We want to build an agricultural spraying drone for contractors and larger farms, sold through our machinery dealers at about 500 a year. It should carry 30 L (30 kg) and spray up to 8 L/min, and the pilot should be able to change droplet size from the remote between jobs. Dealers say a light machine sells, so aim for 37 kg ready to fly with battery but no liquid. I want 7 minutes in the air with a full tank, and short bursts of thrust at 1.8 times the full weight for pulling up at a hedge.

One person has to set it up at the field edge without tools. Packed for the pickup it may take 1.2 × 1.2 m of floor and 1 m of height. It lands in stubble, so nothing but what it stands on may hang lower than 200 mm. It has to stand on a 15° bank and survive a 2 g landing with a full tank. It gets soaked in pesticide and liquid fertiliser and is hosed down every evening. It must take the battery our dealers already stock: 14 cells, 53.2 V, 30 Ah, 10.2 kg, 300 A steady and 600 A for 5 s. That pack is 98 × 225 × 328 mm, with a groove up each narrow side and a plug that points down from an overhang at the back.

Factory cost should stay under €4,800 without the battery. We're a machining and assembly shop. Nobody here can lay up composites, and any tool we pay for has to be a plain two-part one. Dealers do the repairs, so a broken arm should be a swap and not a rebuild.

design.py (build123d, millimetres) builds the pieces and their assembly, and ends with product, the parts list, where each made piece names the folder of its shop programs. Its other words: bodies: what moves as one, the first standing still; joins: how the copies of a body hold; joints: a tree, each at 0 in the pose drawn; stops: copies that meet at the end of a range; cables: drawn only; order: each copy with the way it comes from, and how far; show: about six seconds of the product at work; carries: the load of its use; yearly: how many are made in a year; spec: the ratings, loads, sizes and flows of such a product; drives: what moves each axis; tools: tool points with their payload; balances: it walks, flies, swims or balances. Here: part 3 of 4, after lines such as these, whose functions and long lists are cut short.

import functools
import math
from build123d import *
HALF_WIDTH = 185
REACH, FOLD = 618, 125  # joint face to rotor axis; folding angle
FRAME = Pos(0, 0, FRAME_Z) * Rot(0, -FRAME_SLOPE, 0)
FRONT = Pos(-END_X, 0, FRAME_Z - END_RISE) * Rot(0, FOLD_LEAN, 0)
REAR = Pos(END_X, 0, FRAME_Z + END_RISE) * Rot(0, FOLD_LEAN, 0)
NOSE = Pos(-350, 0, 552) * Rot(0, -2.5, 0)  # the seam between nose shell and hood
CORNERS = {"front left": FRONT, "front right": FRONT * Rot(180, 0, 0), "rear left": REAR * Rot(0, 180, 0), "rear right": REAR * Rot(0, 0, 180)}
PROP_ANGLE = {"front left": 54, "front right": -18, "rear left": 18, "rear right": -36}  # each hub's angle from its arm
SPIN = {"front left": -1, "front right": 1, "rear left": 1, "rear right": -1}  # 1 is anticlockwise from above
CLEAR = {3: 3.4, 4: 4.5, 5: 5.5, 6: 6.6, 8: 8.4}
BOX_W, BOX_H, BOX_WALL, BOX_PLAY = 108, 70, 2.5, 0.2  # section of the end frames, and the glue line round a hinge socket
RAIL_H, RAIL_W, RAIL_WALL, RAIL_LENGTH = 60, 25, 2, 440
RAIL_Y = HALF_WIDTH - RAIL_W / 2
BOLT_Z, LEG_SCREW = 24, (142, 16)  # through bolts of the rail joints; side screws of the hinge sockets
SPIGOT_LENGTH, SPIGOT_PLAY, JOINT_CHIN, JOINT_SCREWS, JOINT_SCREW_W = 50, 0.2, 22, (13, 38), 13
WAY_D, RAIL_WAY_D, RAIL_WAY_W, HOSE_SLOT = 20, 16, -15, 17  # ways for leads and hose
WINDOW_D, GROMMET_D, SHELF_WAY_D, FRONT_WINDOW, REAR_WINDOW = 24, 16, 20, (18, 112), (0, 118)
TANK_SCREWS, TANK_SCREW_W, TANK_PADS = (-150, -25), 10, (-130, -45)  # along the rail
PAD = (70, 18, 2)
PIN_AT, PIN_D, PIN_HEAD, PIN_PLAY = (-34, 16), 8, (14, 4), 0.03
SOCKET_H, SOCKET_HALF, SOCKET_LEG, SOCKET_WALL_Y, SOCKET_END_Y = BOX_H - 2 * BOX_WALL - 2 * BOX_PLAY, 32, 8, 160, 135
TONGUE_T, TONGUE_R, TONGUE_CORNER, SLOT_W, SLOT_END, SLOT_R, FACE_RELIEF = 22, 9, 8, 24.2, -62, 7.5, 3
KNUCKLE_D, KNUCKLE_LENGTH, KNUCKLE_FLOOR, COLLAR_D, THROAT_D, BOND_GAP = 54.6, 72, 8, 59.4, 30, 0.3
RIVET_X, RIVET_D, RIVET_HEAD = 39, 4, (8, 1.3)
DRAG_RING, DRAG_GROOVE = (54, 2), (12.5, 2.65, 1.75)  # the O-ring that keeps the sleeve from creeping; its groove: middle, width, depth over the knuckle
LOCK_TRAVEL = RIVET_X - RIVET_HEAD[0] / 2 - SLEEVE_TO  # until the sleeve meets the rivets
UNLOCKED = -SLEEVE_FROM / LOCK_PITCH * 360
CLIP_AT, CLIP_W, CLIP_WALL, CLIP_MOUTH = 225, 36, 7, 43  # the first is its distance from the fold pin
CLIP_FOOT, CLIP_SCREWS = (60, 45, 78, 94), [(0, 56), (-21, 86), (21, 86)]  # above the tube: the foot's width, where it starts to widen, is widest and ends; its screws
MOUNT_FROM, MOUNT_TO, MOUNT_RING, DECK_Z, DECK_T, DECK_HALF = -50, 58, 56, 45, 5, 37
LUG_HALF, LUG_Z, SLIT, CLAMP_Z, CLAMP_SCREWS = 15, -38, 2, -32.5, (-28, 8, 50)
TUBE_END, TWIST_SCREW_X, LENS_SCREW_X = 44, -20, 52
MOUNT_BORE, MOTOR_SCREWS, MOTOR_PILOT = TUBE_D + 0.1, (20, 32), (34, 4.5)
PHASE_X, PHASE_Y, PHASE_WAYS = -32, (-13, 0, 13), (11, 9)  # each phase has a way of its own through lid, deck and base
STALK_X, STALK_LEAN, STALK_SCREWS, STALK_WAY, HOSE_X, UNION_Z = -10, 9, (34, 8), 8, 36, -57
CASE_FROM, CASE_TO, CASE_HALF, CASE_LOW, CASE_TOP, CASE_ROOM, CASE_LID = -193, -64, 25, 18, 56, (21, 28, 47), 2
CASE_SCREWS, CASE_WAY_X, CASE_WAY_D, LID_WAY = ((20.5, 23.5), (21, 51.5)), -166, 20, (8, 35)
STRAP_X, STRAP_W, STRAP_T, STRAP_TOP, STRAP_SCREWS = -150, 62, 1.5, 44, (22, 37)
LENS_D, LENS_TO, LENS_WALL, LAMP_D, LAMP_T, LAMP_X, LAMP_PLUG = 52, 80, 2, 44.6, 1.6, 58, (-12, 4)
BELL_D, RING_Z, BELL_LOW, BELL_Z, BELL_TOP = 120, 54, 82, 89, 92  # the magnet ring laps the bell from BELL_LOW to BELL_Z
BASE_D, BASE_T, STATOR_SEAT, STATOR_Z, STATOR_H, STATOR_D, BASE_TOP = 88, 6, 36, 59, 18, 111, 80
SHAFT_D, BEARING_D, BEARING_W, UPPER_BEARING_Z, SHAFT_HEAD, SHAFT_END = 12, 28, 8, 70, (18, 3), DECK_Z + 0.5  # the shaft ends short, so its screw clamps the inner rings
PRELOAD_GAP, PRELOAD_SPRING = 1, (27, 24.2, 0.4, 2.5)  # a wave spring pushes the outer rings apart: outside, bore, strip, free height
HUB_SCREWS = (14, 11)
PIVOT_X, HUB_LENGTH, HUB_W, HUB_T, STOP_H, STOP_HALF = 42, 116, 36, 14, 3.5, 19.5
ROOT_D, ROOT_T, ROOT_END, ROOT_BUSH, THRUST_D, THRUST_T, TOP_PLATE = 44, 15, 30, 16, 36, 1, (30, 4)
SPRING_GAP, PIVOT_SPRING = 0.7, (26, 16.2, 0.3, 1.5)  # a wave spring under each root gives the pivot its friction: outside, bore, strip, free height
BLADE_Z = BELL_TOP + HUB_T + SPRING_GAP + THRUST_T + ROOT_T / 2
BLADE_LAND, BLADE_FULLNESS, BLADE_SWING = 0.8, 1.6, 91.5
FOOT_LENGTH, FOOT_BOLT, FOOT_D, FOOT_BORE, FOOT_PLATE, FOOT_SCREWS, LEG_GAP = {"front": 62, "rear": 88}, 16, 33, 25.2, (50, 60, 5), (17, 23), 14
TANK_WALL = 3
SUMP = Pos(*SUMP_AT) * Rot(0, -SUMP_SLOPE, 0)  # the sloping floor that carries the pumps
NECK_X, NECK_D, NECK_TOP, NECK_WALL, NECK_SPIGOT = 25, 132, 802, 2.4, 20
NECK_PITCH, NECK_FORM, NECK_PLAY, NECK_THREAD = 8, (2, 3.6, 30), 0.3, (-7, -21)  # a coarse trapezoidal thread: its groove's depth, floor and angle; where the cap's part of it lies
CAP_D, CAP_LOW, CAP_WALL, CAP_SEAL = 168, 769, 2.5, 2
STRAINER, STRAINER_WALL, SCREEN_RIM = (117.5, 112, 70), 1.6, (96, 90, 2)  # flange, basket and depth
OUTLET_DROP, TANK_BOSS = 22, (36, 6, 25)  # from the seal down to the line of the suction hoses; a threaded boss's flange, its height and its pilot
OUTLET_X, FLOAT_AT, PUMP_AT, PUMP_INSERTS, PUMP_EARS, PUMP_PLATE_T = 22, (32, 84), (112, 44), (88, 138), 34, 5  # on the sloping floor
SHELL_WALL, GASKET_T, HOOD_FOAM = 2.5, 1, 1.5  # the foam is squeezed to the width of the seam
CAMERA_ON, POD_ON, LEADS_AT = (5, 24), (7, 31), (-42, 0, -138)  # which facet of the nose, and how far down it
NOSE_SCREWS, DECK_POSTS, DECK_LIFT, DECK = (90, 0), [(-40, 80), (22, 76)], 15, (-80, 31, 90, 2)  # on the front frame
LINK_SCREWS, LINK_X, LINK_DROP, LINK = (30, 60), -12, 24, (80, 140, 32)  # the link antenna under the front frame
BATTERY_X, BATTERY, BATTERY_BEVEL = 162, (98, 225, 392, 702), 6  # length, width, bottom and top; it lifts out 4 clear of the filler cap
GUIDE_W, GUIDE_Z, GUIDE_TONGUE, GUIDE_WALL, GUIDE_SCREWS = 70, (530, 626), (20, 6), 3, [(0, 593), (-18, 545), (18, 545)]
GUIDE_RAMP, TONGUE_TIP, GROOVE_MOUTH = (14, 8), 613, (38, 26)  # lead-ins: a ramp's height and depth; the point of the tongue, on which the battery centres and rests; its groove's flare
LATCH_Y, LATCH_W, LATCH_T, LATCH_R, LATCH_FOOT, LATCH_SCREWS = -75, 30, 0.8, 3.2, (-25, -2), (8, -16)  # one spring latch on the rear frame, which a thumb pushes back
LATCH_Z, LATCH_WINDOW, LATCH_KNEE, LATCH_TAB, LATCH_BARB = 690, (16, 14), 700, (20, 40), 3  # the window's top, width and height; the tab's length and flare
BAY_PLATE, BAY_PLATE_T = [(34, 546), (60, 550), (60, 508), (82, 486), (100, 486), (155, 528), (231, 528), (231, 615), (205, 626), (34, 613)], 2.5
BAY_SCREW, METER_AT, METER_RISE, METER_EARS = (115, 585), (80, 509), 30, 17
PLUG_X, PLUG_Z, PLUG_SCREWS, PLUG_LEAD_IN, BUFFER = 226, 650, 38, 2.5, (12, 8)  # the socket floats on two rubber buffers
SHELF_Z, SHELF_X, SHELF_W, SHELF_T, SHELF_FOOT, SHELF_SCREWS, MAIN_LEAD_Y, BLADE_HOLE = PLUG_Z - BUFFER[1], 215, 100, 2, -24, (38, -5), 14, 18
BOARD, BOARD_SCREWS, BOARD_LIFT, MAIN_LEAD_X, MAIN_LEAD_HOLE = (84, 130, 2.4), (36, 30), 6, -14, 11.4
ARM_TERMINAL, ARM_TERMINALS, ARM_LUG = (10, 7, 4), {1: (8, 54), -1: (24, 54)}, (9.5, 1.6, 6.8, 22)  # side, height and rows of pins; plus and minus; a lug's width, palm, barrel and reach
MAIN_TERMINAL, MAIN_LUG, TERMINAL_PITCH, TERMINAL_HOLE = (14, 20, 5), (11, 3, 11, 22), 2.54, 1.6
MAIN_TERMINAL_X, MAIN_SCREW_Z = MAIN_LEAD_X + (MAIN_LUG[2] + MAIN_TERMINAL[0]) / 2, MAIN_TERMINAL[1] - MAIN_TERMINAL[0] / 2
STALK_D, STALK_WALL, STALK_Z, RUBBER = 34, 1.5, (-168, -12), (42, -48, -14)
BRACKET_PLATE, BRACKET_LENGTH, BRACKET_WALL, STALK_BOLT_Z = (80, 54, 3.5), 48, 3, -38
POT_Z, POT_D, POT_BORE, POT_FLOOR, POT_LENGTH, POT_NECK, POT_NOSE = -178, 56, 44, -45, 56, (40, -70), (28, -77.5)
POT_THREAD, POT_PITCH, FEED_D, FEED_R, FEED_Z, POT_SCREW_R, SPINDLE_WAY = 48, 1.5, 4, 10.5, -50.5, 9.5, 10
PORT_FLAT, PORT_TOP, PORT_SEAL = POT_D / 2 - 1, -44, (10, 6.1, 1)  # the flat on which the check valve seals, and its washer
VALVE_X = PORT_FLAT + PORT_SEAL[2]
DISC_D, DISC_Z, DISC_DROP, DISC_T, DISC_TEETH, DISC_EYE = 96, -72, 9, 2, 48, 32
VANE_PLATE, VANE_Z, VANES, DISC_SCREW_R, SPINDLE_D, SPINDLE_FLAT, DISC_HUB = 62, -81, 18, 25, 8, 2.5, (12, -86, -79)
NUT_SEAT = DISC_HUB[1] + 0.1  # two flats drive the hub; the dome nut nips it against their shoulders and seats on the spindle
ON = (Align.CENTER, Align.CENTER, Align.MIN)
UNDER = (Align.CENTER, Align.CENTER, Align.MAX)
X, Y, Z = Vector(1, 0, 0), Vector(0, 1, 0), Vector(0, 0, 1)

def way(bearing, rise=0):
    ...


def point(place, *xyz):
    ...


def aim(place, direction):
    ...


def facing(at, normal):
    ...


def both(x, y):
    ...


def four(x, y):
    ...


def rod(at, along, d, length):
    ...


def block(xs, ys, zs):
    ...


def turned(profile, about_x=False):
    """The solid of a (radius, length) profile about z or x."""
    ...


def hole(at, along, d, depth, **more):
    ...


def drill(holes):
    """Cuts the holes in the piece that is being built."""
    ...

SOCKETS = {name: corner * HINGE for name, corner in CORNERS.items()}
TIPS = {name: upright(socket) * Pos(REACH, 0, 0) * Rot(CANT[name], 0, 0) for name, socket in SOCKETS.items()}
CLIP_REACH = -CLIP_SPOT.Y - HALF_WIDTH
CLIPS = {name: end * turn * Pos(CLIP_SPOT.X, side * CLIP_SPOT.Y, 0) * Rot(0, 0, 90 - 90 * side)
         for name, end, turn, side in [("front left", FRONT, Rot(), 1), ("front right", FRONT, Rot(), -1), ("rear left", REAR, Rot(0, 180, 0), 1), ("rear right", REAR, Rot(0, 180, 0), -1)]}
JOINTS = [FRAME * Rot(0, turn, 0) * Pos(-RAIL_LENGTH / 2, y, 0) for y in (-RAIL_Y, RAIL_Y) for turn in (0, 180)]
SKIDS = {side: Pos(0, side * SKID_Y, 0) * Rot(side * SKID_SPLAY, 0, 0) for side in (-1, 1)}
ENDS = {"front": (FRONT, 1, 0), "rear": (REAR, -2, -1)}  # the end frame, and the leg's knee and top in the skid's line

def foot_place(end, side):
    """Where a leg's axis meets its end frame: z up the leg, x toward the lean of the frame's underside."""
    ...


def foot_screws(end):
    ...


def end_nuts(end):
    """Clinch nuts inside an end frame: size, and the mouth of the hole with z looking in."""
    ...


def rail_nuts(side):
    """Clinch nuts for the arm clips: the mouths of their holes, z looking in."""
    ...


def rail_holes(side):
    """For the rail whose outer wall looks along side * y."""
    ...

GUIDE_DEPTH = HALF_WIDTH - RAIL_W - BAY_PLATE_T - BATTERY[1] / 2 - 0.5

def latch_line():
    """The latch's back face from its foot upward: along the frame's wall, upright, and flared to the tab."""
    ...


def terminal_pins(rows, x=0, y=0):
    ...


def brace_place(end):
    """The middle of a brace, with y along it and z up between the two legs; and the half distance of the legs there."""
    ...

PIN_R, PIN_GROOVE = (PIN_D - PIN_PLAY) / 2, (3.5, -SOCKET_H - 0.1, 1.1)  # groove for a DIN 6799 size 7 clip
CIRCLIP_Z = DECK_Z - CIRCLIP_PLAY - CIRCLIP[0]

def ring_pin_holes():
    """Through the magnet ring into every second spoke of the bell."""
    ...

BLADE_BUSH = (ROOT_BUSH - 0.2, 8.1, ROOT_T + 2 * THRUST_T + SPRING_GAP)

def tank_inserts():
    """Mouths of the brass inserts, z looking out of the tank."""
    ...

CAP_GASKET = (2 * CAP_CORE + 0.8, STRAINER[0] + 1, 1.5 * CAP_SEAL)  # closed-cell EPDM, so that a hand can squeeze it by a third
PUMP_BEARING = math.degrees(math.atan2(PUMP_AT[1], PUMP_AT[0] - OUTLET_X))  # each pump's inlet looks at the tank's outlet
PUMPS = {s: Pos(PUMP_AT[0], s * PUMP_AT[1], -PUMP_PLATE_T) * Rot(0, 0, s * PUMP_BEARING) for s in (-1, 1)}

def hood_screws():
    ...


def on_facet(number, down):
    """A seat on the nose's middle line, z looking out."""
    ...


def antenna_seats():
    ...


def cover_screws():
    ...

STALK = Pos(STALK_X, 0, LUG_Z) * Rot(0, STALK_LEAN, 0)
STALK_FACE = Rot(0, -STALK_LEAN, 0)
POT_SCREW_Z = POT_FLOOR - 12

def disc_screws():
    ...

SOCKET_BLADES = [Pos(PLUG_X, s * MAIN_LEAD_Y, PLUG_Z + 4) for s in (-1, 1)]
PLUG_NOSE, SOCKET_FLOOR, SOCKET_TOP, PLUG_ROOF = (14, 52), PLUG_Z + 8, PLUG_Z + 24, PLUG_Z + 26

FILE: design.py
def make_battery():
    length, width, low, top = BATTERY
    front, back, wall = BATTERY_X - length / 2, BATTERY_X + length / 2, latch_line()[1].X - LATCH_T
    half, seat = GUIDE_TONGUE[0] / 2 + 0.6, TONGUE_TIP - (GUIDE_DEPTH + 0.5) * math.tan(math.radians(1)) * math.sqrt(2)
    with BuildPart() as pack:
        with BuildSketch(Plane.XY.offset(low + 4)), Locations((BATTERY_X, 0)):
            RectangleRounded(length, width, 8)
        extrude(amount=top - low - 4)
        chamfer(pack.faces().sort_by(Axis.Z)[0].edges(), BATTERY_BEVEL)
        with BuildSketch(Plane.XY.offset(low)), Locations(*[(BATTERY_X + x, y) for x, y in four(length / 2 - 18, width / 2 - 26)]):
            RectangleRounded(22, 38, 6)
        extrude(amount=4)
        add(block((back - 5, wall - 1.5), (-98, 98), (PLUG_ROOF, top)))  # the plug's overhang
        with BuildSketch(Plane.XY.offset(PLUG_ROOF)), Locations((PLUG_X, 0)):
            Rectangle(*PLUG_NOSE)
        nose = extrude(amount=SOCKET_FLOOR + 2 - PLUG_ROOF)
        chamfer(pack.faces().filter_by(Axis.Z).sort_by_distance(nose.faces().sort_by(Axis.Z)[0].center())[0].edges(), 1.5)
        add([block((PLUG_X - 7, PLUG_X + 7), (-1.8, 1.8), (SOCKET_FLOOR, SOCKET_TOP - 2)), *[at * Pos(0, 0, 2) * make_socket_blade() for at in SOCKET_BLADES]], mode=Mode.SUBTRACT)
        add(block((wall - 2, wall), (LATCH_Y - LATCH_W / 2, LATCH_Y + LATCH_W / 2), (LATCH_Z - 11, LATCH_Z + 5)))  # the latch lies on this pad
        with BuildSketch(Plane.XZ.offset(-LATCH_Y)):  # the barb that enters the latch's window
            Polygon((wall, LATCH_Z - 11), (wall + LATCH_BARB, LATCH_Z - 2.5), (wall + LATCH_BARB, LATCH_Z - 0.8), (wall, LATCH_Z - 0.8), align=None)
        extrude(amount=LATCH_WINDOW[0] / 2 - 2.5, both=True)
        with BuildSketch(Plane.XY.offset(top)), Locations((BATTERY_X + 6, 0)):
            RectangleRounded(66, width - 12, 8)
        extrude(amount=18, taper=6)
        add(block((front, back), (-60, 60), (top - 16, top + 7)), mode=Mode.SUBTRACT)  # room for the hand under the grip
        for s in (-1, 1):
            with BuildSketch(Plane.XZ.offset(s * (width / 2 - GUIDE_TONGUE[1]))), Locations((BATTERY_X, 0)):
                edge = [(GROOVE_MOUTH[0] / 2, low + 4), (half, low + 4 + GROOVE_MOUTH[1]), (half, seat - half)]
                Polygon(*edge, (0, seat), *[(-x, z) for x, z in edge[::-1]], align=None)
            extrude(amount=s * 10, mode=Mode.SUBTRACT)
            for x in (-30, 30):
                add(block((BATTERY_X + x - 2, BATTERY_X + x + 2), sorted((s * (width / 2 - 1.5), s * width)), (low, top - 40)), mode=Mode.SUBTRACT)
        for x in (front - 1, back - 2):
            add([block((x, x + 3), (y - 9, y + 9), (low + 25, top - 60)) for y in range(-80, 81, 32)], mode=Mode.SUBTRACT)
    return pack.part


def make_battery_socket():
    """A funnel leads the plug in. A wall parts the poles, each has a drain, and the leads are moulded in."""
    length, width = (size + 0.6 for size in PLUG_NOSE)
    with BuildPart() as socket:
        add(block((PLUG_X - 11, PLUG_X + 11), (-PLUG_SCREWS - 7, PLUG_SCREWS + 7), (PLUG_Z, SOCKET_TOP)))
        add(block((PLUG_X - length / 2, PLUG_X + length / 2), (-width / 2, width / 2), (SOCKET_FLOOR, SOCKET_TOP)), mode=Mode.SUBTRACT)
        chamfer(socket.faces().sort_by(Axis.Z)[-1].inner_wires()[0].edges(), PLUG_LEAD_IN)
        add(block((PLUG_X - length / 2, PLUG_X + length / 2), (-1.5, 1.5), (SOCKET_FLOOR, SOCKET_TOP - 4)))
        add([at * make_socket_blade() for at in SOCKET_BLADES], mode=Mode.SUBTRACT)
        for s in (-1, 1):
            add(block((PLUG_X - 3, PLUG_X + 3), sorted((s * width / 2, s * (width / 2 - 4))), (PLUG_Z, SOCKET_FLOOR)), mode=Mode.SUBTRACT)
            drill([hole((PLUG_X, s * PLUG_SCREWS, PLUG_Z), Z, 4, 10), hole((PLUG_X, s * MAIN_LEAD_Y, PLUG_Z), Z, 10, 4)])
    return socket.part


def make_socket_buffer():
    d, height = BUFFER
    return turned([(2, 0), (d / 2, 0), (d / 2, height), (2, height), (2, height + 6), (0, height + 6), (0, 4.6), (2, 4.6)])


def make_socket_blade():
    return block((-5, 5), (-2, 2), (0, 17))


def module(length, width, height, ports=()):
    """A cased board; ports: (x, y) of the plug pockets in its sides."""
    with BuildPart() as case:
        Box(length, width, height, align=ON)
        fillet(case.edges().filter_by(Axis.Z), 4)
        chamfer(case.faces().sort_by(Axis.Z)[-1].edges(), 1)
        for x, y in ports:
            with Locations((x, y, 7)):
                Box(7, 7, 6, mode=Mode.SUBTRACT)
    return case.part


def make_flight_controller():
    with BuildPart() as unit:
        add(module(60, 44, 20, [(30, y) for y in (-12, 0, 12)] + [(-30, y) for y in (-12, 0, 12)]))
        with Locations((0, 0, 20)), GridLocations(0, 5, 1, 7):
            Box(46, 2.4, 6, mode=Mode.SUBTRACT)
    return unit.part


def make_radio():
    with BuildPart() as unit:
        add(module(54, 44, 16, [(-27, y) for y in (-10, 10)] + [(27, 0)]))
        with Locations((0, 0, 16)):
            add(module(32, 32, 8) - rod((0, 0, 1), Z, 29, 8) + rod((0, 0, 0), Z, 12, 7))
            with PolarLocations(9.5, 7):
                Box(9, 1.2, 6.5, rotation=(0, 0, 25), align=ON)
    return unit.part


def make_bus_hub():
    return module(32, 100, 15, [(x, y) for x in (-8, 0, 8) for y in (-50, 50)] + [(-16, 0), (-16, -24)])


def make_power_module():
    return module(50, 36, 14, [(25, 0), (-25, 8)])


def make_spray_controller():
    return module(46, 100, 20, [(23, y) for y in (-14, 0, 14)] + [(-23, 0), (-23, 14)])


def on_stud(profile):
    """A unit that stands on z = 0 with a hollow M12 x 1 stud for its lead."""
    return turned([(2.5, -4), (2.5, -11), (6, -11), (6, 0), *profile, (0, -4)])


def make_antenna():
    return on_stud([(26, 0), (26, 17), (23, 21), (20.5, 22), (18.5, 64), (16, 67), (0, 67)])


def make_radar():
    """It looks out of the end of its pod, ahead of the landing gear."""
    return on_stud([(21, 0), (24, 3), (24, 12), (22.5, 14), (22.5, 76), (20.5, 79), (0, 79)])


def make_camera():
    with BuildPart() as camera:
        add(on_stud([(22, 0), (22, 5), (0, 5)]))
        with Locations((0, 0, 4)):
            add(Sphere(19, mode=Mode.PRIVATE) & block((-20, 20), (-20, 20), (0, 20)))
        look = way(90, 62)
        add(rod((0, 0, 4), look, 17, 21))
        add(rod(Z * 4 + look * 19.5, look, 12, 3), mode=Mode.SUBTRACT)
    return camera.part


def make_link_antenna():
    with BuildPart() as panel:
        add(module(*LINK))
        with Locations(*[(x, y, LINK[2]) for x, y in four(*LINK_SCREWS)]):
            CounterBoreHole(CLEAR[4] / 2, 4.5, LINK[2] - 5)
    return panel.part


def port(at, along, d, length):
    """A push-fit port for PU tube of that outside diameter, with its release collet; the tube goes in 12 deep."""
    r = d / 2
    return facing(at, along) * turned([(0, 0), (r + 2.5, 0), (r + 2.5, length - 3), (r + 1, length - 3), (r + 1, length - 1.2), (r + 2.5, length - 1.2), (r + 2.5, length), (r, length),
                                       (r, length - 12), (0, length - 12)])


def make_hose_union():
    with BuildPart() as union:
        add([port((0, 0, 0), Z * s, 8, 15) for s in (-1, 1)])
        Cylinder(2.5, 8, mode=Mode.SUBTRACT)
    return union.part


def terminal(side, height, rows):
    with BuildPart() as body:
        Box(side, side, height, align=ON)
        with Locations(*terminal_pins(rows)):
            Box(1.1, 1.1, BOARD[2] + 1, align=UNDER)
    return body.part


def make_arm_terminal():
    return terminal(*ARM_TERMINAL) - rod((0, 0, 0), Z, 5, ARM_TERMINAL[1])


def make_main_terminal():
    side = MAIN_TERMINAL[0]
    return terminal(*MAIN_TERMINAL) - rod((-side / 2, 0, MAIN_SCREW_Z), X, 5, side)


def make_lug(width, palm, barrel, reach, lead_d):
    """Crimped tube lug, M5. Its palm lies on z = 0, and the lead leaves along x."""
    with BuildPart() as lug:
        with BuildSketch():
            Circle(width / 2)
            Rectangle(reach / 2 + 1, width, align=(Align.MIN, Align.CENTER))
            Circle(2.65, mode=Mode.SUBTRACT)
        extrude(amount=palm)
        add(rod((reach / 2, 0, barrel / 2), X, barrel, reach / 2))
        drill([hole((reach, 0, barrel / 2), -X, lead_d, 4)])
    return lug.part


def make_pump_case():
    with BuildPart() as case:
        add(turned([(0, 0), (29, 0), (29, -38), (26, -40), (26, -69), (23, -72), (0, -72)]))
        with BuildSketch():
            SlotCenterToCenter(2 * PUMP_EARS, 12, rotation=90)
        extrude(amount=-3.5)
        add([port((-26, 0, -25), -X, 12, 20), port((26, 0, -12), X, 8, 18), rod((22, 0, -62), X, 7, 24)])
        add([rod((0, 0, -6), -Z, 46, 14), rod((0, 0, -20), -Z, 14, 9), rod((0, 0, -29), -Z, 6.06, 15), rod((0, 0, -44), -Z, 31, 22)], mode=Mode.SUBTRACT)
        drill([hole((-46, 0, -25), X, 8, 42), hole((44, 0, -12), -X, 5, 24), *[hole((0, s * PUMP_EARS, 0), -Z, CLEAR[4], 4) for s in (-1, 1)]])
    return case.part


def make_pump_impeller():
    with BuildPart() as rotor:
        add([rod((0, 0, -6.1), -Z, 44, 2), rod((0, 0, -7), -Z, 6, 40), rod((0, 0, -44.1), -Z, 30, 21.8)])
        with Locations((0, 0, -8)), PolarLocations(14.5, 6):
            Box(14, 1.6, 11, rotation=(0, 0, 30), align=UNDER)
    return rotor.part


def make_flowmeter():
    with BuildPart() as meter:
        Cylinder(12, 24, align=ON)
        with BuildSketch():
            SlotCenterToCenter(2 * METER_EARS, 10, rotation=90)
        extrude(amount=3.5)
        add([port((s * 10, 0, 14), X * s, 8, 18) for s in (-1, 1)])
        drill([hole((-28, 0, 14), X, 5, 57), *[hole((0, s * METER_EARS, 0), Z, CLEAR[4], 4) for s in (-1, 1)]])
    return meter.part


def make_tank_boss():
    """z = 0 on the tank's skin; its pilot ends flush with the floor inside."""
    flange, height, pilot = TANK_BOSS
    return turned([(10, TANK_WALL), (pilot / 2 - 0.1, TANK_WALL), (pilot / 2 - 0.1, 0), (flange / 2, 0), (flange / 2, -height), (10, -height)])


STEM = 2 + TANK_BOSS[1] + TANK_WALL


def make_tank_outlet():
    """z = 0 on the seal; M20 x 1.5 stem, on which the ports swivel."""
    with BuildPart() as outlet:
        add(turned([(0, STEM), (10, STEM), (10, 0), (17, 0), (17, -5), (12, -7), (12, -OUTLET_DROP - 9), (9, -OUTLET_DROP - 12), (0, -OUTLET_DROP - 12)]))
        add([port(way(s * PUMP_BEARING) * 8 - Z * OUTLET_DROP, way(s * PUMP_BEARING), 12, 24) for s in (-1, 1)])
        drill([hole((0, 0, STEM), -Z, 14, STEM + OUTLET_DROP + 6), *[hole((0, 0, -OUTLET_DROP), way(s * PUMP_BEARING), 8, 33) for s in (-1, 1)]])
    return outlet.part


def make_outlet_strainer():
    with BuildPart() as thimble:
        add(turned([(6, -6), (6.8, -6), (7.03, -5.5), (7.03, 0), (8.5, 0), (8.5, 48), (0, 48), (0, 46.5), (7.3, 46.5), (7.3, 1), (6, 1)]))
        with Locations((0, 0, 1), (0, 0, 24.5)), PolarLocations(8, 4):
            Box(8, 9, 21.5, align=ON, mode=Mode.SUBTRACT)
    return thimble.part


def make_filler_screen():
    outside, bore, height = SCREEN_RIM
    return turned([(bore / 2, 0), (outside / 2, 0), (outside / 2, height), (0, height), (0, height - 0.3), (bore / 2, height - 0.3)])


def make_level_sensor():
    """z = 0 on the seal; M20 x 1.5 stem, with the float above it."""
    return turned([(0, -14), (5, -14), (8, -10), (17, -4), (17, 0), (10, 0), (10, STEM), (4, STEM), (4, 17), (8.5, 17), (8.5, 35), (4, 35), (4, 43), (0, 43)])


def make_vent_valve():
    return turned([(0, -2), (8, -0.6), (8, 0), (3, 0), (3, CAP_WALL), (4, CAP_WALL), (2, CAP_WALL + 1.5), (0, CAP_WALL + 1.5)])


def make_check_valve():
    """Swivel elbow with an M6 stem along -x, the hose along +z."""
    with BuildPart() as valve:
        add([rod((0, 0, 0), -X, 6, 7), rod((0, 0, 0), X, 11, 8), turned([(0, -7), (7, -7), (7.5, -6), (7.5, 24), (6, 25), (6, 30), (0, 30)]).moved(Pos(9, 0, 0))])
        drill([hole((-7, 0, 0), X, 3.5, 16), hole((9, 0, 30), -Z, 4, 32), hole((9, 0, 30), -Z, 8, 12)])
    return valve.part


def make_disc_motor():
    with BuildPart() as motor:
        add(turned([(SPINDLE_D / 2 + 0.03, 0), (21, 0), (21, 32), (19, 34), (0, 34), (0, 28), (13, 28), (13, 8), (SPINDLE_D / 2 + 0.03, 8)]))
        drill([hole((0, s * POT_SCREW_R, 0), Z, 3, 6) for s in (-1, 1)])
    return motor.part


def make_disc_spindle():
    _, low, high = DISC_HUB
    r = SPINDLE_D / 2
    with BuildPart() as rotor:
        add(turned([(0, POT_FLOOR + 27.9), (12.5, POT_FLOOR + 27.9), (12.5, POT_FLOOR + 8.1), (r, POT_FLOOR + 8.1), (r, NUT_SEAT), (2.5, NUT_SEAT), (2.5, low - 5), (0, low - 5)]))
        with PolarLocations(0, 2):
            add(block((SPINDLE_FLAT, SPINDLE_D), (-r, r), (low, high)), mode=Mode.SUBTRACT)
    return rotor.part


# ================================================================ where each copy goes, and in which order
# Every screw that goes into metal gets medium thread-locker, and so do the atomiser's lid and dome nut
places, bodies, joins, order = {}, {"frame": []}, [], []
joints, stops, drives = [], [], []


def copy(name, at, body="frame"):
    places.setdefault(name, []).append(at)
    bodies.setdefault(body, []).append(f"{name}-{len(places[name])}")
    return bodies[body][-1]


def bring(steps, copies, come=None, travel=0, **more):
    steps.append({"put": list(copies), **({"from": tuple(come), "travel": travel} if come else {}), **more})


def fit(steps, name, at, come=None, travel=0, body="frame", **more):
    """Places one copy and notes its step; come is the side it comes from, in its own axes."""
    new = copy(name, at, body)
    bring(steps, [new], come and aim(at, come), travel, **more)
    return new


def screw(steps, name, spots, body="frame", deep=0):
    """Screws, each driven along its own axis; deep is how far their heads are sunk."""
    return [fit(steps, name, at, Z, float(name.rpartition("x")[2]) + deep + 6, body) for at in spots]


def group(steps, name, inner, come, travel):
    steps.append({"group": name, "steps": inner})
    bring(steps, ["@" + name], come, travel)


def over(place, holes, lift=0):
    """Screw places at the mouths of holes."""
    return [place * facing(h["at"] - h["along"] * lift, -h["along"]) for h in holes]


def join(how, one, *others):
    joins.extend([one, other, how] for other in others)


def hinge(name, on, moves, place, **more):
    joints.append({"name": name, "type": "hinge", "on": on, "moves": moves, "at": tuple(place.position), "axis": tuple(aim(place, Z)), **more})


def clinch(steps, size, at, tube, mouth):
    """A nut that is brought in from the mouth of a tube on the press's horn."""
    nut = copy(f"Clinch nut M{size}", at)
    bring(steps, [nut], path=[tuple(aim(at, Z) * 4), tuple(mouth)])
    join("press", nut, tube)


def fit_end_frame(steps, end):
    place = ENDS[end][0]
    frame = fit(steps, f"{end.title()} frame", place)
    for size, at in end_nuts(end):
        clinch(steps, size, place * at * Pos(0, 0, BOX_WALL), frame, Y * math.copysign(HALF_WIDTH, at.position.Y))
    for at in small_grommets(end):
        join("snap", fit(steps, "Lead grommet", place * at, Z, 15), frame)
    for name, corner in CORNERS.items():
        if name.startswith(end):
            socket[name] = copy("Hinge socket", SOCKETS[name])
            bring(steps, [socket[name]], aim(corner, -Y), 70)
            join("glue", socket[name], frame)  # epoxy fills the play, and cures in a jig that holds both noses; the screws are tightened then
            screw(steps, "Button screw M6x10", [corner * facing((s * BOX_W / 2, -LEG_SCREW[0], z), X * s) for s in (-1, 1) for z in (-LEG_SCREW[1], LEG_SCREW[1])])
    return frame

def small_grommets(end):
    inside = BOX_H / 2 - BOX_WALL
    return [facing((LINK_X, 0, -inside), -Z)] if end == "front" else [Pos(x, y, inside) for x, y in both(MAIN_LEAD_X, MAIN_LEAD_Y)]


def fit_frame_bolts(end):
    out = -1 if end == "front" else 1
    screw(order, "Cap screw M6x120", [ENDS[end][0] * facing((out * BOX_W / 2, y, z), X * out) for y, z in four(RAIL_Y, BOLT_Z)])


# ---- ladder frame
socket, rails, clip = {}, {}, {}
front_frame = fit_end_frame(order, "front")
for side, name, ends in ((-1, "Left rail", JOINTS[:2]), (1, "Right rail", JOINTS[2:])):
    steps, at = [], FRAME * Pos(0, side * RAIL_Y, 0)
    rails[side] = fit(steps, name, at)
    for nut in rail_nuts(side):
        clinch(steps, 4, at * nut * Pos(0, 0, RAIL_WALL), rails[side], aim(FRAME, X) * math.copysign(RAIL_LENGTH / 2, nut.position.X))
    for end in ends:
        join("glue", fit(steps, "Rail joint", end, -X, 70), rails[side])  # epoxy fills the play; the screws go in once it has cured
    screw(steps, "Button screw M5x12", over(at, rail_holes(side)[:4]))
    group(order, name.lower(), steps, aim(FRONT, X), 40)
fit_frame_bolts("front")
steps = []
rear_frame = fit_end_frame(steps, "rear")
group(order, "rear frame", steps, aim(REAR, X), 40)
fit_frame_bolts("rear")

# ---- landing gear; the braces are TIG welded to the skids in a jig
steps = []
left = fit(steps, "Left skid", SKIDS[-1])
braces = [fit(steps, f"{end.title()} brace", brace_place(end)[0], Y, 40) for end in ENDS]
right = copy("Right skid", SKIDS[1])
bring(steps, [right], Y, 60)
join("weld", left, *braces)
join("weld", right, *braces)
for end in ENDS:
    for side in (-1, 1):
        fit(steps, f"{end.title()} leg socket", foot_place(end, side), Z, 100)
        bolt = foot_place(end, side) * Pos(0, 0, FOOT_BOLT - FOOT_LENGTH[end])
        half = FOOT_D / 2 + FOOT_BOLT * math.tan(math.radians(1.2)) + 0.1
        head, tail = (bolt * facing((0, s * half, 0), Y * s) for s in (-1, 1))
        fit(steps, "Washer M5", head, Z, 20)
        screw(steps, "Cap screw M5x45", [head * Pos(0, 0, 1)])
        fit(steps, "Washer M5", tail, Z, 20)
        fit(steps, "Lock nut M5", tail * Pos(0, 0, 1), Z, 20)
group(order, "landing gear", steps, aim(FRONT, -Z), 60)
screw(order, "Cap screw M5x10", [at * facing((0, 0, -FOOT_PLATE[2]), -Z) for end in ENDS for at in foot_screws(end)])

# ---- battery bay, flowmeters and arm clips
guides, METERS = [], {}
for side in (-1, 1):
    steps, face = [], side * (HALF_WIDTH - RAIL_W)
    bay = Plane((0, face + (BAY_PLATE_T if side < 0 else 0), 0), x_dir=X, z_dir=-Y).location
    guide = Plane((BATTERY_X, face - side * BAY_PLATE_T, 0), x_dir=X * side, z_dir=-Y * side).location
    guides.append(fit(steps, "Battery guide", guide))
    for x, z in GUIDE_SCREWS:
        join("press", fit(steps, "Insert M5x10", guide * facing((x, z, 0), -Z), Z, 15), guides[-1])
    sheet = fit(steps, "Bay plate", bay, -Z * side, 20)
    screw(steps, "Button screw M5x12", [guide * facing((x, z, -BAY_PLATE_T), -Z) for x, z in GUIDE_SCREWS[1:]])
    nut = facing((BAY_SCREW[0], face - side * BAY_PLATE_T, BAY_SCREW[1]), -Y * side)
    join("press", fit(steps, "Clinch nut M5", nut, Z, 15), sheet)
    METERS[side] = Plane((METER_AT[0], face, METER_AT[1]), x_dir=way(0, METER_RISE), z_dir=Y * side).location
    for s in (-1, 1):
        join("press", fit(steps, "Clinch nut M4", METERS[side] * facing((0, s * METER_EARS, -BAY_PLATE_T), -Z), Z, 15), sheet)
    fit(steps, "Flowmeter", METERS[side], Z, 20)
    screw(steps, "Button screw M4x8", [METERS[side] * Pos(0, s * METER_EARS, 3.5) for s in (-1, 1)])
    group(order, f"bay side {side + 2}", steps, -Y * side, 50)
    screw(order, "Button screw M5x12", [guide * facing((*GUIDE_SCREWS[0], -BAY_PLATE_T - RAIL_WALL), -Z)], deep=RAIL_W)
    screw(order, "Button screw M5x8", [nut * facing((0, 0, -BAY_PLATE_T - RAIL_WALL), -Z)], deep=RAIL_W)
for name, at in CLIPS.items():
    clip[name] = fit(order, "Arm clip", at, -Y, 30)
    heads = [at * facing((x, CLIP_REACH - CLIP_WALL + abs(x) * math.tan(math.radians(0.7)), z), -Y) for x, z in CLIP_SCREWS]
    for head in heads:
        fit(order, "Washer M4", head, Z, 20)
    screw(order, "Button screw M4x12", [head * Pos(0, 0, 0.8) for head in heads])

# ---- battery socket and distribution board
steps = []
fit(steps, "Plug shelf", Pos())
inner = []
bring(inner, [copy("Battery socket", Pos()), *[copy("Socket blade", at) for at in SOCKET_BLADES]])
for s in (-1, 1):
    fit(inner, "Socket buffer", Pos(PLUG_X, s * PLUG_SCREWS, SHELF_Z), -Z, 15)
group(steps, "floating socket", inner, Z, 30)
screw(steps, "Button screw M4x6", [facing((PLUG_X, s * PLUG_SCREWS, SHELF_Z - SHELF_T), -Z) for s in (-1, 1)])
group(order, "battery socket", steps, aim(REAR, -X), 40)
screw(order, "Button screw M4x8", [REAR * facing((-BOX_W / 2 - SHELF_T, s * SHELF_SCREWS[0], SHELF_SCREWS[1]), -X) for s in (-1, 1)])
latch = fit(order, "Battery latch", Pos(0, LATCH_Y, 0), -X, 20)
screw(order, "Button screw M4x6", [REAR * facing((-BOX_W / 2 - LATCH_T, LATCH_Y + s * LATCH_SCREWS[0], LATCH_SCREWS[1]), -X) for s in (-1, 1)])
for s in (-1, 1):
    join("snap", fit(order, "Shelf grommet", REAR * facing((BOX_WALL - BOX_W / 2, s * MAIN_LEAD_Y, SHELF_SCREWS[1]), -X), Z, 15), rear_frame)
for x, y in both(*REAR_WINDOW):
    join("snap", fit(order, "Rear grommet", REAR * Pos(x, y, BOX_H / 2 - BOX_WALL), Z, 15), rear_frame)
for x, y in four(*BOARD_SCREWS):
    fit(order, "Board spacer", REAR * Pos(x, y, BOX_H / 2), Z, 15)
BOARD_TOP = BOX_H / 2 + BOARD_LIFT + BOARD[2]
ON_BOARD, steps = REAR * Pos(0, 0, BOARD_TOP), []
board = fit(steps, "Distribution board", ON_BOARD * Pos(0, 0, -BOARD[2]))
ARM_LUGS, MAIN_LUGS = {}, {}
for side in (-1, 1):
    for end in (-1, 1):
        for pole, (x, y) in ARM_TERMINALS.items():  # each lug looks at its lead's place in the window
            at, window = Vector(end * x, side * y), Vector(REAR_WINDOW[0] + 4 * end, side * (REAR_WINDOW[1] - 3.5 * pole))
            join("solder", fit(steps, "Arm terminal", ON_BOARD * Pos(at), Z, 15), board)
            ARM_LUGS[side, end, pole] = ON_BOARD * Plane(at + Z * ARM_TERMINAL[1], x_dir=window - at, z_dir=Z).location
    main = ON_BOARD * Pos(MAIN_TERMINAL_X, side * MAIN_LEAD_Y, 0)
    join("solder", fit(steps, "Main terminal", main, Z, 15), board)
    MAIN_LUGS[side] = main * Plane((-MAIN_TERMINAL[0] / 2, 0, MAIN_SCREW_Z), x_dir=-Z, z_dir=-X).location
group(order, "distribution board", steps, aim(REAR, Z), 30)
screw(order, "Button screw M3x6", [ON_BOARD * Pos(x, y, 0) for x, y in four(*BOARD_SCREWS)])
for name, lugs, sizes, length in (("Main lug", MAIN_LUGS, MAIN_LUG, 12), ("Arm lug", ARM_LUGS, ARM_LUG, 8)):
    for at in lugs.values():
        fit(order, name, at, -X if lugs is MAIN_LUGS else Z, 30)
        screw(order, f"Button screw M5x{length}", [at * Pos(0, 0, sizes[1])])

# ---- nose
steps = []
nose = fit(steps, "Nose shell", NOSE)
for x, y, _ in hood_screws():
    join("press", fit(steps, "Insert M4x8", NOSE * Pos(x, y, GASKET_T), Z, 15), nose)
CAMERA, POD = (NOSE * on_facet(*seat) for seat in (CAMERA_ON, POD_ON))
for name, at in (("Camera", CAMERA), ("Height radar", POD)):
    fit(steps, name, at, Z, 30)
    fit(steps, "Thin nut M12", at * facing((0, 0, -SHELL_WALL), -Z), Z, 15)
join("snap", fit(steps, "Lead grommet", NOSE * Pos(LEADS_AT), Z, 15), nose)
SPRAY_BOX = FRONT * Plane((-BOX_W / 2 - SHELL_WALL, 0, -22), x_dir=-Z, z_dir=-X).location
join("glue", fit(steps, "Spray controller", SPRAY_BOX, Z, 15), nose)
group(order, "nose", steps, aim(FRONT, -X), 120)
screw(order, "Button screw M4x8", [FRONT * facing((-BOX_W / 2 - SHELL_WALL, s * NOSE_SCREWS[0], NOSE_SCREWS[1]), -X) for s in (-1, 1)])
TRAY_Z = BOX_H / 2 + SHELL_WALL
for x, y in both(*FRONT_WINDOW):
    join("snap", fit(order, "Front grommet", FRONT * Pos(x, y, BOX_H / 2 - BOX_WALL), Z, 15), front_frame)
posts = [spot for post in DECK_POSTS for spot in both(*post)]
for x, y in posts:
    fit(order, "Deck spacer", FRONT * Pos(x, y, TRAY_Z), Z, 20)
deck = fit(order, "Avionics deck", FRONT * Pos(0, 0, TRAY_Z + DECK_LIFT), Z, 30)
DECK_TOP = FRONT * Pos(0, 0, TRAY_Z + DECK_LIFT + DECK[3])
screw(order, "Button screw M4x8", [DECK_TOP * Pos(x, y, 0) for x, y in posts])
for name, x, y in (("Flight controller", -44, 0), ("Radio", -42, 50), ("Power module", -42, -48), ("Bus hub", 14, 0)):
    join("glue", fit(order, name, DECK_TOP * Pos(x, y, 0), Z, 30), deck)
for x, y in four(*LINK_SCREWS):
    fit(order, "Antenna spacer", FRONT * facing((LINK_X + x, y, -BOX_H / 2), -Z), Z, 15)
LINK_AT = FRONT * Pos(LINK_X, 0, -BOX_H / 2 - LINK_DROP) * Rot(180, 0, 0)
fit(order, "Link antenna", LINK_AT, Z, 30)
screw(order, "Cap screw M4x12", [LINK_AT * Pos(x, y, 5) for x, y in four(*LINK_SCREWS)], deep=LINK[2])

# ---- tank with its plumbing
for side in (-1, 1):
    for x in TANK_PADS:
        join("glue", fit(order, "Tank pad", FRAME * Pos(x, side * (HALF_WIDTH - RAIL_W + PAD[1] / 2 + 1), RAIL_H / 2), Z, 20), rails[side])
steps = []
tank = fit(steps, "Tank", Pos())
for at in tank_inserts():
    join("press", fit(steps, "Insert M5x10", at, Z, 15), tank)
OUTLET, FLOAT = (SUMP * Pos(*at, TANK_WALL - STEM) for at in ((OUTLET_X, 0), FLOAT_AT))
for at in (OUTLET, FLOAT):
    join("weld", fit(steps, "Tank boss", at * Pos(0, 0, STEM - TANK_WALL), -Z, 15), tank)  # spin-welded
    fit(steps, "Bulkhead seal", at, -Z, 15)
fit(steps, "Level sensor", FLOAT, -Z, 55)
inner = []
outlet = fit(inner, "Tank outlet", OUTLET)
join("press", fit(inner, "Outlet strainer", OUTLET * Pos(0, 0, STEM), Z, 15), outlet)
group(steps, "outlet", inner, aim(SUMP, -Z), 70)  # unscrewed, it drains the tank
NECK = Pos(NECK_X, 0, NECK_TOP)
neck = fit(steps, "Neck ring", NECK, Z, 30)
join("weld", neck, tank)  # spin-welded
fit(steps, "Pump plate", SUMP * Pos(0, 0, -PUMP_PLATE_T), -Z, 20)
screw(steps, "Button screw M5x12", [SUMP * facing((x, 0, -PUMP_PLATE_T), -Z) for x in PUMP_INSERTS])
for side, name in ((-1, "left pump"), (1, "right pump")):
    at = SUMP * PUMPS[side]
    unit = [copy("Pump", at), copy("Pump impeller", at, name)]
    bring(steps, unit, aim(at, -Z), 40)
    screw(steps, "Button screw M4x8", [at * facing((0, s * PUMP_EARS, -3.5), -Z) for s in (-1, 1)])
    hinge(name, "frame", name, at * Pos(0, 0, -36))
    drives.append({"joint": name, "by": unit, "rated": 0.15, "peak": 0.3, "speed": 4000 * 6})
group(order, "tank", steps, Z, 420)
screw(order, "Button screw M5x10", [at * Pos(0, 0, RAIL_WALL) for at in tank_inserts()[:4]], deep=RAIL_W)


# ---- arms
def fit_motor(name, tip):
    """The outrunner, built aside; gives its steps."""
    steps, rotor_steps, arm, rotor = [], [], f"{name} arm", f"{name} rotor"
    spin = tip * Rot(0, 0, PROP_ANGLE[name])
    base = fit(steps, "Motor base", tip, body=arm)
    for z in (UPPER_BEARING_Z, DECK_Z):
        outer = copy("Bearing outer ring", tip * Pos(0, 0, z), arm)
        bring(steps, [outer, copy("Bearing inner ring", tip * Pos(0, 0, z), rotor)], aim(tip, -Z), 45)
        if z > DECK_Z:
            join("press", outer, base)
            fit(steps, "Outer spacer", tip * Pos(0, 0, DECK_Z + BEARING_W + PRELOAD_GAP), -Z, 35, arm)
            fit(steps, "Wave washer", tip * Pos(0, 0, DECK_Z + BEARING_W), -Z, 35, arm)
            fit(steps, "Inner spacer", tip * Pos(0, 0, DECK_Z + BEARING_W), -Z, 35, rotor)
    join("snap", fit(steps, "Circlip", tip * Pos(0, 0, CIRCLIP_Z), -Z, 15, arm), base)
    core = copy("Stator core", tip, arm)
    bring(steps, [core, copy("Stator winding", tip, arm)], aim(tip, Z), 35)
    join("glue", core, base)  # retaining compound
    bell = fit(rotor_steps, "Motor bell", spin, body=rotor)
    join("press", fit(rotor_steps, "Motor shaft", spin, Z, 60, rotor), bell)
    magnets = fit(rotor_steps, "Magnet ring", spin, -Z, 20, rotor)
    join("glue", magnets, bell)
    for at in over(spin, ring_pin_holes()):
        join("press", fit(rotor_steps, "Ring pin", at, Z, 15, rotor), bell)
    group(steps, f"{name} bell", rotor_steps, aim(tip, Z), 55)
    fit(steps, "Retaining washer", spin * Pos(0, 0, DECK_Z - 1.6), -Z, 15, rotor)
    screw(steps, "Button screw M6x10", [spin * facing((0, 0, DECK_Z - 1.6), -Z)], rotor)
    hinge(rotor, arm, rotor, tip * Pos(0, 0, STATOR_Z))
    # direct drive, 0.104 N m/A: 175 N of thrust in laden hover takes 7.3 N m at 2,550 rpm, and the full 370 N takes 15.5 N m at 3,700
    drives.append({"joint": rotor, "by": [core, magnets], "rated": 8, "peak": 16, "speed": 3800 * 6})
    return steps


def fit_controller(steps, tip, arm):
    inner = []
    case = fit(inner, "Controller case", tip, body=arm)
    bushing = copy("Case bushing", tip * Pos(CASE_WAY_X, 0, CASE_ROOM[1]), arm)
    bring(inner, [bushing], path=[tuple(aim(tip, Z) * 10), tuple(aim(tip, -X) * 45)])
    join("press", bushing, case)
    join("glue", fit(inner, "Speed controller", tip, X, 135, arm), case)
    for lid, x, out in (("Inner lid", CASE_FROM - CASE_LID, -1), ("Outer lid", CASE_TO, 1)):
        cover = fit(inner, lid, tip * Plane.YZ.offset(x).location, Z * out, 15, arm)
        screw(inner, "Button screw M3x8", [tip * facing((x + CASE_LID * (out > 0), s * y, z), X * out) for y, z in CASE_SCREWS for s in (-1, 1)], arm)
    for y in PHASE_Y:
        join("snap", fit(inner, "Lid grommet", tip * facing((CASE_TO, y, LID_WAY[1]), X), Z, 15, arm), cover)
    group(steps, f"{arm} controller", inner, aim(tip, Z), 40)
    inner, under = [], tip * Pos(STRAP_X, 0, 0)
    strap = fit(inner, "Controller strap", under, body=arm)
    pad = fit(inner, "Strap pad", under, Z, 80, arm)
    join("glue", pad, strap)
    group(steps, f"{arm} strap", inner, aim(tip, -Z), 80)
    screw(steps, "Button screw M4x6", [tip * facing((STRAP_X + x, y, STRAP_SCREWS[1]), Y * y) for x, y in four(STRAP_SCREWS[0], CASE_HALF + STRAP_T)], arm)
    return case


def fit_arm(name):
    steps, arm, root, tip = [], f"{name} arm", SOCKETS[name], TIPS[name]
    knuckle = fit(steps, "Knuckle", root, body=arm)
    for s in (-1, 1):
        join("press", fit(steps, "Hinge bush", root * facing((*PIN_AT, s * TONGUE_T / 2), Z * s), Z, 15, arm), knuckle)
    nut_steps, nut = [], root * Rot(0, 90, 0)
    sleeve = fit(nut_steps, "Lock sleeve", nut, body=f"{name} sleeve")
    fit(nut_steps, "Drag ring", nut * Pos(0, 0, DRAG_GROOVE[0]), Z, 15, f"{name} sleeve")
    group(steps, f"{name} sleeve", nut_steps, aim(root, X), 100)
    tube = fit(steps, f"{name.capitalize()} tube", tip, X, 85, arm)
    join("glue", tube, knuckle)
    rivets = [fit(steps, "Blind rivet", root * facing((RIVET_X, 0, s * KNUCKLE_D / 2), Z * s), Z, 15, arm) for s in (-1, 1)]
    join("stake", tube, *rivets)
    join("clamp", fit_controller(steps, tip, arm), tube)
    mount = fit(steps, "Motor mount", tip, X, 110, arm)
    join("clamp", mount, tube)
    if name.startswith("rear"):
        for liner, x in (("Hose sleeve", HOSE_X), ("Lead sleeve", STALK_X)):
            join("press", fit(steps, liner, tip * Pos(x, 0, LUG_Z), -Z, 25, arm), mount)
    screw(steps, "Button screw M3x6", [tip * facing((TWIST_SCREW_X, MOUNT_RING / 2, 0), Y)], arm)  # its tip clocks the mount on the tube
    screw(steps, "Cap screw M4x25", [tip * facing((x, -LUG_HALF, CLAMP_Z), -Y) for x in CLAMP_SCREWS], arm)
    group(steps, f"{name} motor", fit_motor(name, tip), aim(tip, Z), 30)
    screw(steps, "Cap screw M4x10", [tip * facing((x, y, DECK_Z - DECK_T), -Z) for x, y in four(*MOTOR_SCREWS)], arm)
    lamp, lamp_steps = tip * Plane.YZ.location, []
    lens = fit(lamp_steps, "Lamp lens", lamp, body=arm)
    join("glue", fit(lamp_steps, "Lamp board", lamp * Pos(0, 0, LAMP_X), -Z, 25, arm), lens)
    group(steps, f"{name} lamp", lamp_steps, aim(tip, X), 25)
    screw(steps, "Button screw M3x6", [tip * facing((LENS_SCREW_X, s * MOUNT_RING / 2, 0), Y * s) for s in (-1, 1)], arm)
    group(order, arm, steps, aim(root, X), 60)
    pin = Plane(point(root, *PIN_AT), z_dir=aim(FRONT, Z), x_dir=aim(root, -Y)).location * Pos(0, 0, SOCKET_H / 2)
    fit(order, "Hinge pin", pin, Z, 80)
    fit(order, "E-clip", pin * Pos(0, 0, PIN_GROOVE[1] - 1), -X, 20)
    joints.append({"name": f"{name} lock", "type": "turn-slide", "on": arm, "moves": f"{name} sleeve", "at": tuple(root.position), "axis": tuple(aim(root, X)),
                   "range": [0, LOCK_TRAVEL], "holds_by": [bodies[f"{name} sleeve"][1], knuckle]})
    stops.extend({"joint": f"{name} lock.slide", "at": end, "between": [sleeve, other]} for end, other in ((0, knuckle), (LOCK_TRAVEL, rivets[0])))
    ready, ahead = stowed(name), name.replace("rear", "front")
    if ahead != name:  # a rear arm folds over the front one
        ready |= {**stowed(ahead), f"{ahead} fold": FOLD}
    hinge(f"{name} fold", "frame", arm, root * Pos(*PIN_AT), range=[0, FOLD], after=ready, holds_by=[sleeve, socket[name]])  # folded, the clip holds it
    stops.append({"joint": f"{name} fold", "at": 0, "between": [knuckle, socket[name]]})
    stops.append({"joint": f"{name} fold", "at": FOLD, "between": [tube, clip[name]]})


def stowed(name):
    """Before an arm folds: its sleeve is screwed back, and both blades are laid toward the hinge, the front ones turned clear of the rail."""
    outward = {"front left": 24, "front right": -24}.get(name, 0)
    return {f"{name} lock.slide": LOCK_TRAVEL, f"{name} lock.turn": UNLOCKED,
            f"{name} rotor": 90 + outward - PROP_ANGLE[name], f"{name} blade 1": 90, f"{name} blade 2": -90}


def fit_propeller(name):
    rotor, spin = f"{name} rotor", TIPS[name] * Rot(0, 0, PROP_ANGLE[name])
    hub = fit(order, "Propeller hub", spin * Pos(0, 0, BELL_TOP), Z, 30, rotor)
    screw(order, "Cap screw M4x20", [spin * Pos(x, y, BELL_TOP + HUB_T + STOP_H - 4.5) for x, y in four(*HUB_SCREWS)], rotor)
    seat = BELL_TOP + HUB_T
    for k in (1, 2):
        pivot, body = spin * Rot(0, 0, 180 * k - 180) * Pos(PIVOT_X, 0, 0), f"{name} blade {k}"
        fit(order, "Blade bush", pivot * Pos(0, 0, seat), Z, 25, rotor)
        fit(order, "Pivot spring", pivot * Pos(0, 0, seat), Z, 25, rotor)
        fit(order, "Thrust washer", pivot * Pos(0, 0, seat + SPRING_GAP), Z, 25, rotor)
        blade = fit(order, "Blade CCW" if SPIN[name] > 0 else "Blade CW", pivot * Pos(0, 0, BLADE_Z), Z, 40, body)
        washer = fit(order, "Thrust washer", pivot * Pos(0, 0, seat + SPRING_GAP + THRUST_T + ROOT_T), Z, 25, rotor)
        hinge(body, rotor, body, pivot * Pos(0, 0, BLADE_Z), range=[-BLADE_SWING, BLADE_SWING], holds_by=[washer, blade])  # in flight its own pull holds it straight
        stops.extend({"joint": body, "at": s * BLADE_SWING, "between": [blade, hub]} for s in (-1, 1))
    fit(order, "Hub plate", spin * Pos(0, 0, seat + BLADE_BUSH[2]), Z, 25, rotor)
    screw(order, "Button screw M8x35", [spin * Pos(s * PIVOT_X, 0, seat + BLADE_BUSH[2] + TOP_PLATE[1]) for s in (-1, 1)], rotor)


def fit_atomiser(name):
    steps, disc_steps, arm, disc = [], [], f"{name} arm", f"{name} disc"
    stalk = TIPS[name] * STALK
    pot = stalk * Pos(0, 0, POT_Z)
    fit(order, "Stalk bracket", stalk, -Z, 30, arm)
    screw(order, "Cap screw M4x10", [stalk * STALK_FACE * facing((x, y, -BRACKET_PLATE[2]), -Z) for x, y in four(*STALK_SCREWS)], arm)
    fit(steps, "Atomiser shell", pot, body=arm)
    unit = [copy("Disc motor", pot * Pos(0, 0, POT_FLOOR), arm), copy("Disc spindle", pot, disc)]
    bring(steps, unit, aim(pot, Z), 110)
    screw(steps, "Cap screw M3x16", [pot * facing((0, s * POT_SCREW_R, POT_SCREW_Z), -Z) for s in (-1, 1)], arm)
    fit(steps, "Port seal", pot * facing((PORT_FLAT, 0, FEED_Z), X), Z, 15, arm)
    fit(steps, "Check valve", pot * Pos(VALVE_X, 0, FEED_Z), X, 20, arm)
    fit(steps, "Atomiser lid", pot, Z, 25, arm)
    fit(steps, "Stalk", stalk, Z, 30, arm)
    screw(steps, "Button screw M4x6", [stalk * facing((0, s * STALK_D / 2, STALK_Z[0] + 9), Y * s) for s in (-1, 1)], arm)
    fit(steps, "Stalk bush", stalk, Z, 50, arm)
    fit(disc_steps, "Upper disc", pot, body=disc)
    fit(disc_steps, "Vane disc", pot, -Z, 20, disc)
    screw(disc_steps, "Tapping screw 2.2x6.5", [pot * facing(at + Z * (VANE_Z - DISC_T), -Z) for at in disc_screws()], disc)
    group(steps, disc, disc_steps, aim(pot, -Z), 30)
    fit(steps, "Dome nut M5", pot * facing((0, 0, DISC_HUB[1]), -Z), Z, 15, disc)
    group(order, f"{name} atomiser", steps, aim(stalk, -Z), 50)
    half = RUBBER[0] / 2 + BRACKET_WALL - 0.5 + (BRACKET_LENGTH + STALK_BOLT_Z) * math.tan(math.radians(1.2)) + 0.08
    screw(order, "Cap screw M4x55", [stalk * facing((0, -half, STALK_BOLT_Z), -Y)], arm)
    fit(order, "Lock nut M4", stalk * facing((0, half, STALK_BOLT_Z), Y), Z, 15, arm)
    fit(order, "Hose union", TIPS[name] * Pos(HOSE_X, 0, UNION_Z), X, 30, arm)
    hinge(disc, arm, disc, pot * Pos(0, 0, POT_FLOOR))
    # bringing 5 L/min to the speed of the rim takes 0.28 N m at 14,000 rpm; the liquid cools the shell
    drives.append({"joint": disc, "by": unit, "rated": 0.3, "peak": 0.45, "speed": 14000 * 6})


for name in CORNERS:
    fit_arm(name)
for name in ("rear left", "rear right"):
    fit_atomiser(name)

# ---- covers, propellers, cap and battery
join("glue", fit(order, "Hood gasket", NOSE, Z, 110), nose)
fit(order, "Nose hood", NOSE, Z, 130)
screw(order, "Button screw M4x10", [NOSE * Pos(x, y, GASKET_T + SHELL_WALL) for x, y, _ in hood_screws()])
join("glue", fit(order, "Cover gasket", REAR * Pos(0, 0, BOX_H / 2), Z, 60), rear_frame)  # the grommets inside it are stopped with silicone
steps = []
fit(steps, "Rear cover", REAR)
for seat in antenna_seats():
    fit(steps, "RTK antenna", REAR * seat, Z, 25)
    fit(steps, "Thin nut M12", REAR * seat * facing((0, 0, -SHELL_WALL), -Z), Z, 15)
group(order, "rear cover", steps, aim(REAR, Z), 120)
screw(order, "Button screw M4x8", [REAR * Pos(x, y, BOX_H / 2 + SHELL_WALL) for x, y in cover_screws()])
for name in CORNERS:
    fit_propeller(name)
steps = []
strainer = fit(steps, "Filler strainer", NECK)
join("weld", fit(steps, "Filler screen", NECK * Pos(0, 0, STRAINER_WALL - STRAINER[2]), Z, 80), strainer)  # on a hot plate
group(order, "strainer", steps, Z, 90)
join("rests", strainer, neck)
steps = []
cap = fit(steps, "Filler cap", NECK, body="cap")
join("press", fit(steps, "Cap gasket", NECK * Pos(0, 0, CAP_SEAL - CAP_GASKET[2]), -Z, 50, "cap"), cap)
join("snap", fit(steps, "Vent valve", NECK * Pos(0, 0, CAP_SEAL), -Z, 50, "cap"), cap)
order.append({"group": "cap", "steps": steps})
bring(order, ["@cap"], Z, 32, lead=NECK_PITCH, at=tuple(NECK.position))
joints.append({"name": "cap", "type": "screw", "on": "frame", "moves": "cap", "at": tuple(NECK.position), "axis": (0, 0, 1), "pitch": NECK_PITCH,
               "range": [0, 2 * 360], "comes_out": True})
join("snap", fit(order, "Battery", Pos(), Z, 430), latch)


# ================================================================ leads and hoses
# Rails of the supply. The battery (14S 30 Ah, with its own protection and switch) has 53.2 V, and 60.9 V when full; all that hangs on it is rated 80 V.
# The board's clamps open at 71 V, and the speed controllers stop braking at 63 V.
#   53.2 V, 171 A in laden hover, 270 A steady at most, 570 A for 2 s: battery - socket - two 25 mm2 leads - bolted lugs - distribution board.
#   The flight controller allows full thrust for 2 s, in which these leads and the board warm by 10 K at most, and then holds the sum to 270 A.
#   53.2 V, 43 A in hover, 60 A steady, 135 A for 2 s, four times: board - bolted lugs - two 10 AWG leads - speed controller. The front pairs run in the rails.
#   Three phases, 70 A in hover, 154 A for 2 s: speed controller - three short 10 AWG silicone leads in the rotor's wash - stator.
#   53.2 V, 11 A, fused at 15 A, twice: rear speed controller's branch - disc motor.
#   53.2 V, 4 A, fused at 10 A: board - XT30 plug - right rail - spray controller - both pumps (2 A each), with their flowmeters, and the level sensor.
#   53.2 V, 0.5 A, fused at 3 A: board - XT30 plug - left rail - power module, which feeds nothing that is wetted and loses 2 W.
#   12 V, 0.5 A: power module - bus hub - radar, and the five-core CAN lead of each arm - speed controller's branch - lamp (0.06 A).
#   5 V, 3 A: power module - flight controller, which feeds radio, camera and both RTK antennas.
#   CAN: flight controller - bus hub - the four speed controllers (and on to the disc motors), the spray controller and the radar.
# The rotors have no brakes or encoders, and there is no stop button: the radio disarms the controllers, and pulling the battery isolates all.
cables = []


def lead(d, finish, *stretches):
    """A lead along corners, each rounded to a bend of over three diameters. A stretch is (body, place, corner, corner, ...)."""
    corners = [(body, point(place, *at)) for body, place, *spots in stretches for at in spots]
    runs = [b[1] - a[1] for a, b in zip(corners, corners[1:])]
    wants = [0, *[3.6 * d * math.tan(math.radians(u.get_angle(v)) / 2) + 1 for u, v in zip(runs, runs[1:])], 0]
    room = [min(1.6, 0.97 * run.length / max(a + b, 1)) for run, a, b in zip(runs, wants, wants[1:])]
    through = [(*corners[0], runs[0])]
    for k, (body, at) in enumerate(corners[1:-1]):
        back = wants[k + 1] * min(room[k], room[k + 1], 1.15)
        through += [(body, at - runs[k].normalized() * back, runs[k]), (body, at + runs[k + 1].normalized() * back, runs[k + 1])]
    through.append((*corners[-1], runs[-1]))
    cables.append({"d": d, "finish": finish, "through": [[body, tuple(at), tuple(run.normalized())] for body, at, run in through]})


def slack(lane):
    """Two loose turns inside the tube: they give the 35 mm that a lead needs when the arm folds."""
    start = math.degrees(math.atan2(lane[1], lane[0]))
    return [(75 + 38 * k, *tuple(way(start + 90 * k) * 17)[:2]) for k in range(9)]


def into_arm(name, lane, plug):
    """Through the hollow hinge in a lane (y, z), along the tube, and up into the controller, in which it is potted.
    Its other end has a lug or a slim plug that passes every way, so an arm comes off with its leads, and a cord draws those of the next one in."""
    arm, way_x = f"{name} arm", CASE_WAY_X + plug[0]
    return [("frame", SOCKETS[name], (-48, *lane)), (arm, SOCKETS[name], (30, *lane), *slack(lane)),
            (arm, TIPS[name], (way_x - 35, plug[1], -8), (way_x, plug[1], -8), (way_x, plug[1], CASE_ROOM[2] - 8))]


def along_rail(side, lane):
    """From the rear hinge socket through the rail to the front one."""
    rear, front = (FRAME * Rot(0, turn, 0) * Pos(-RAIL_LENGTH / 2, side * RAIL_Y, 0) for turn in (180, 0))
    y, z = lane
    return [("frame", rear, (-30, y, RAIL_WAY_W - z), (SPIGOT_LENGTH + 25, y, RAIL_WAY_W - z)), ("frame", front, (SPIGOT_LENGTH + 25, y, RAIL_WAY_W + z), (-30, y, RAIL_WAY_W + z))]
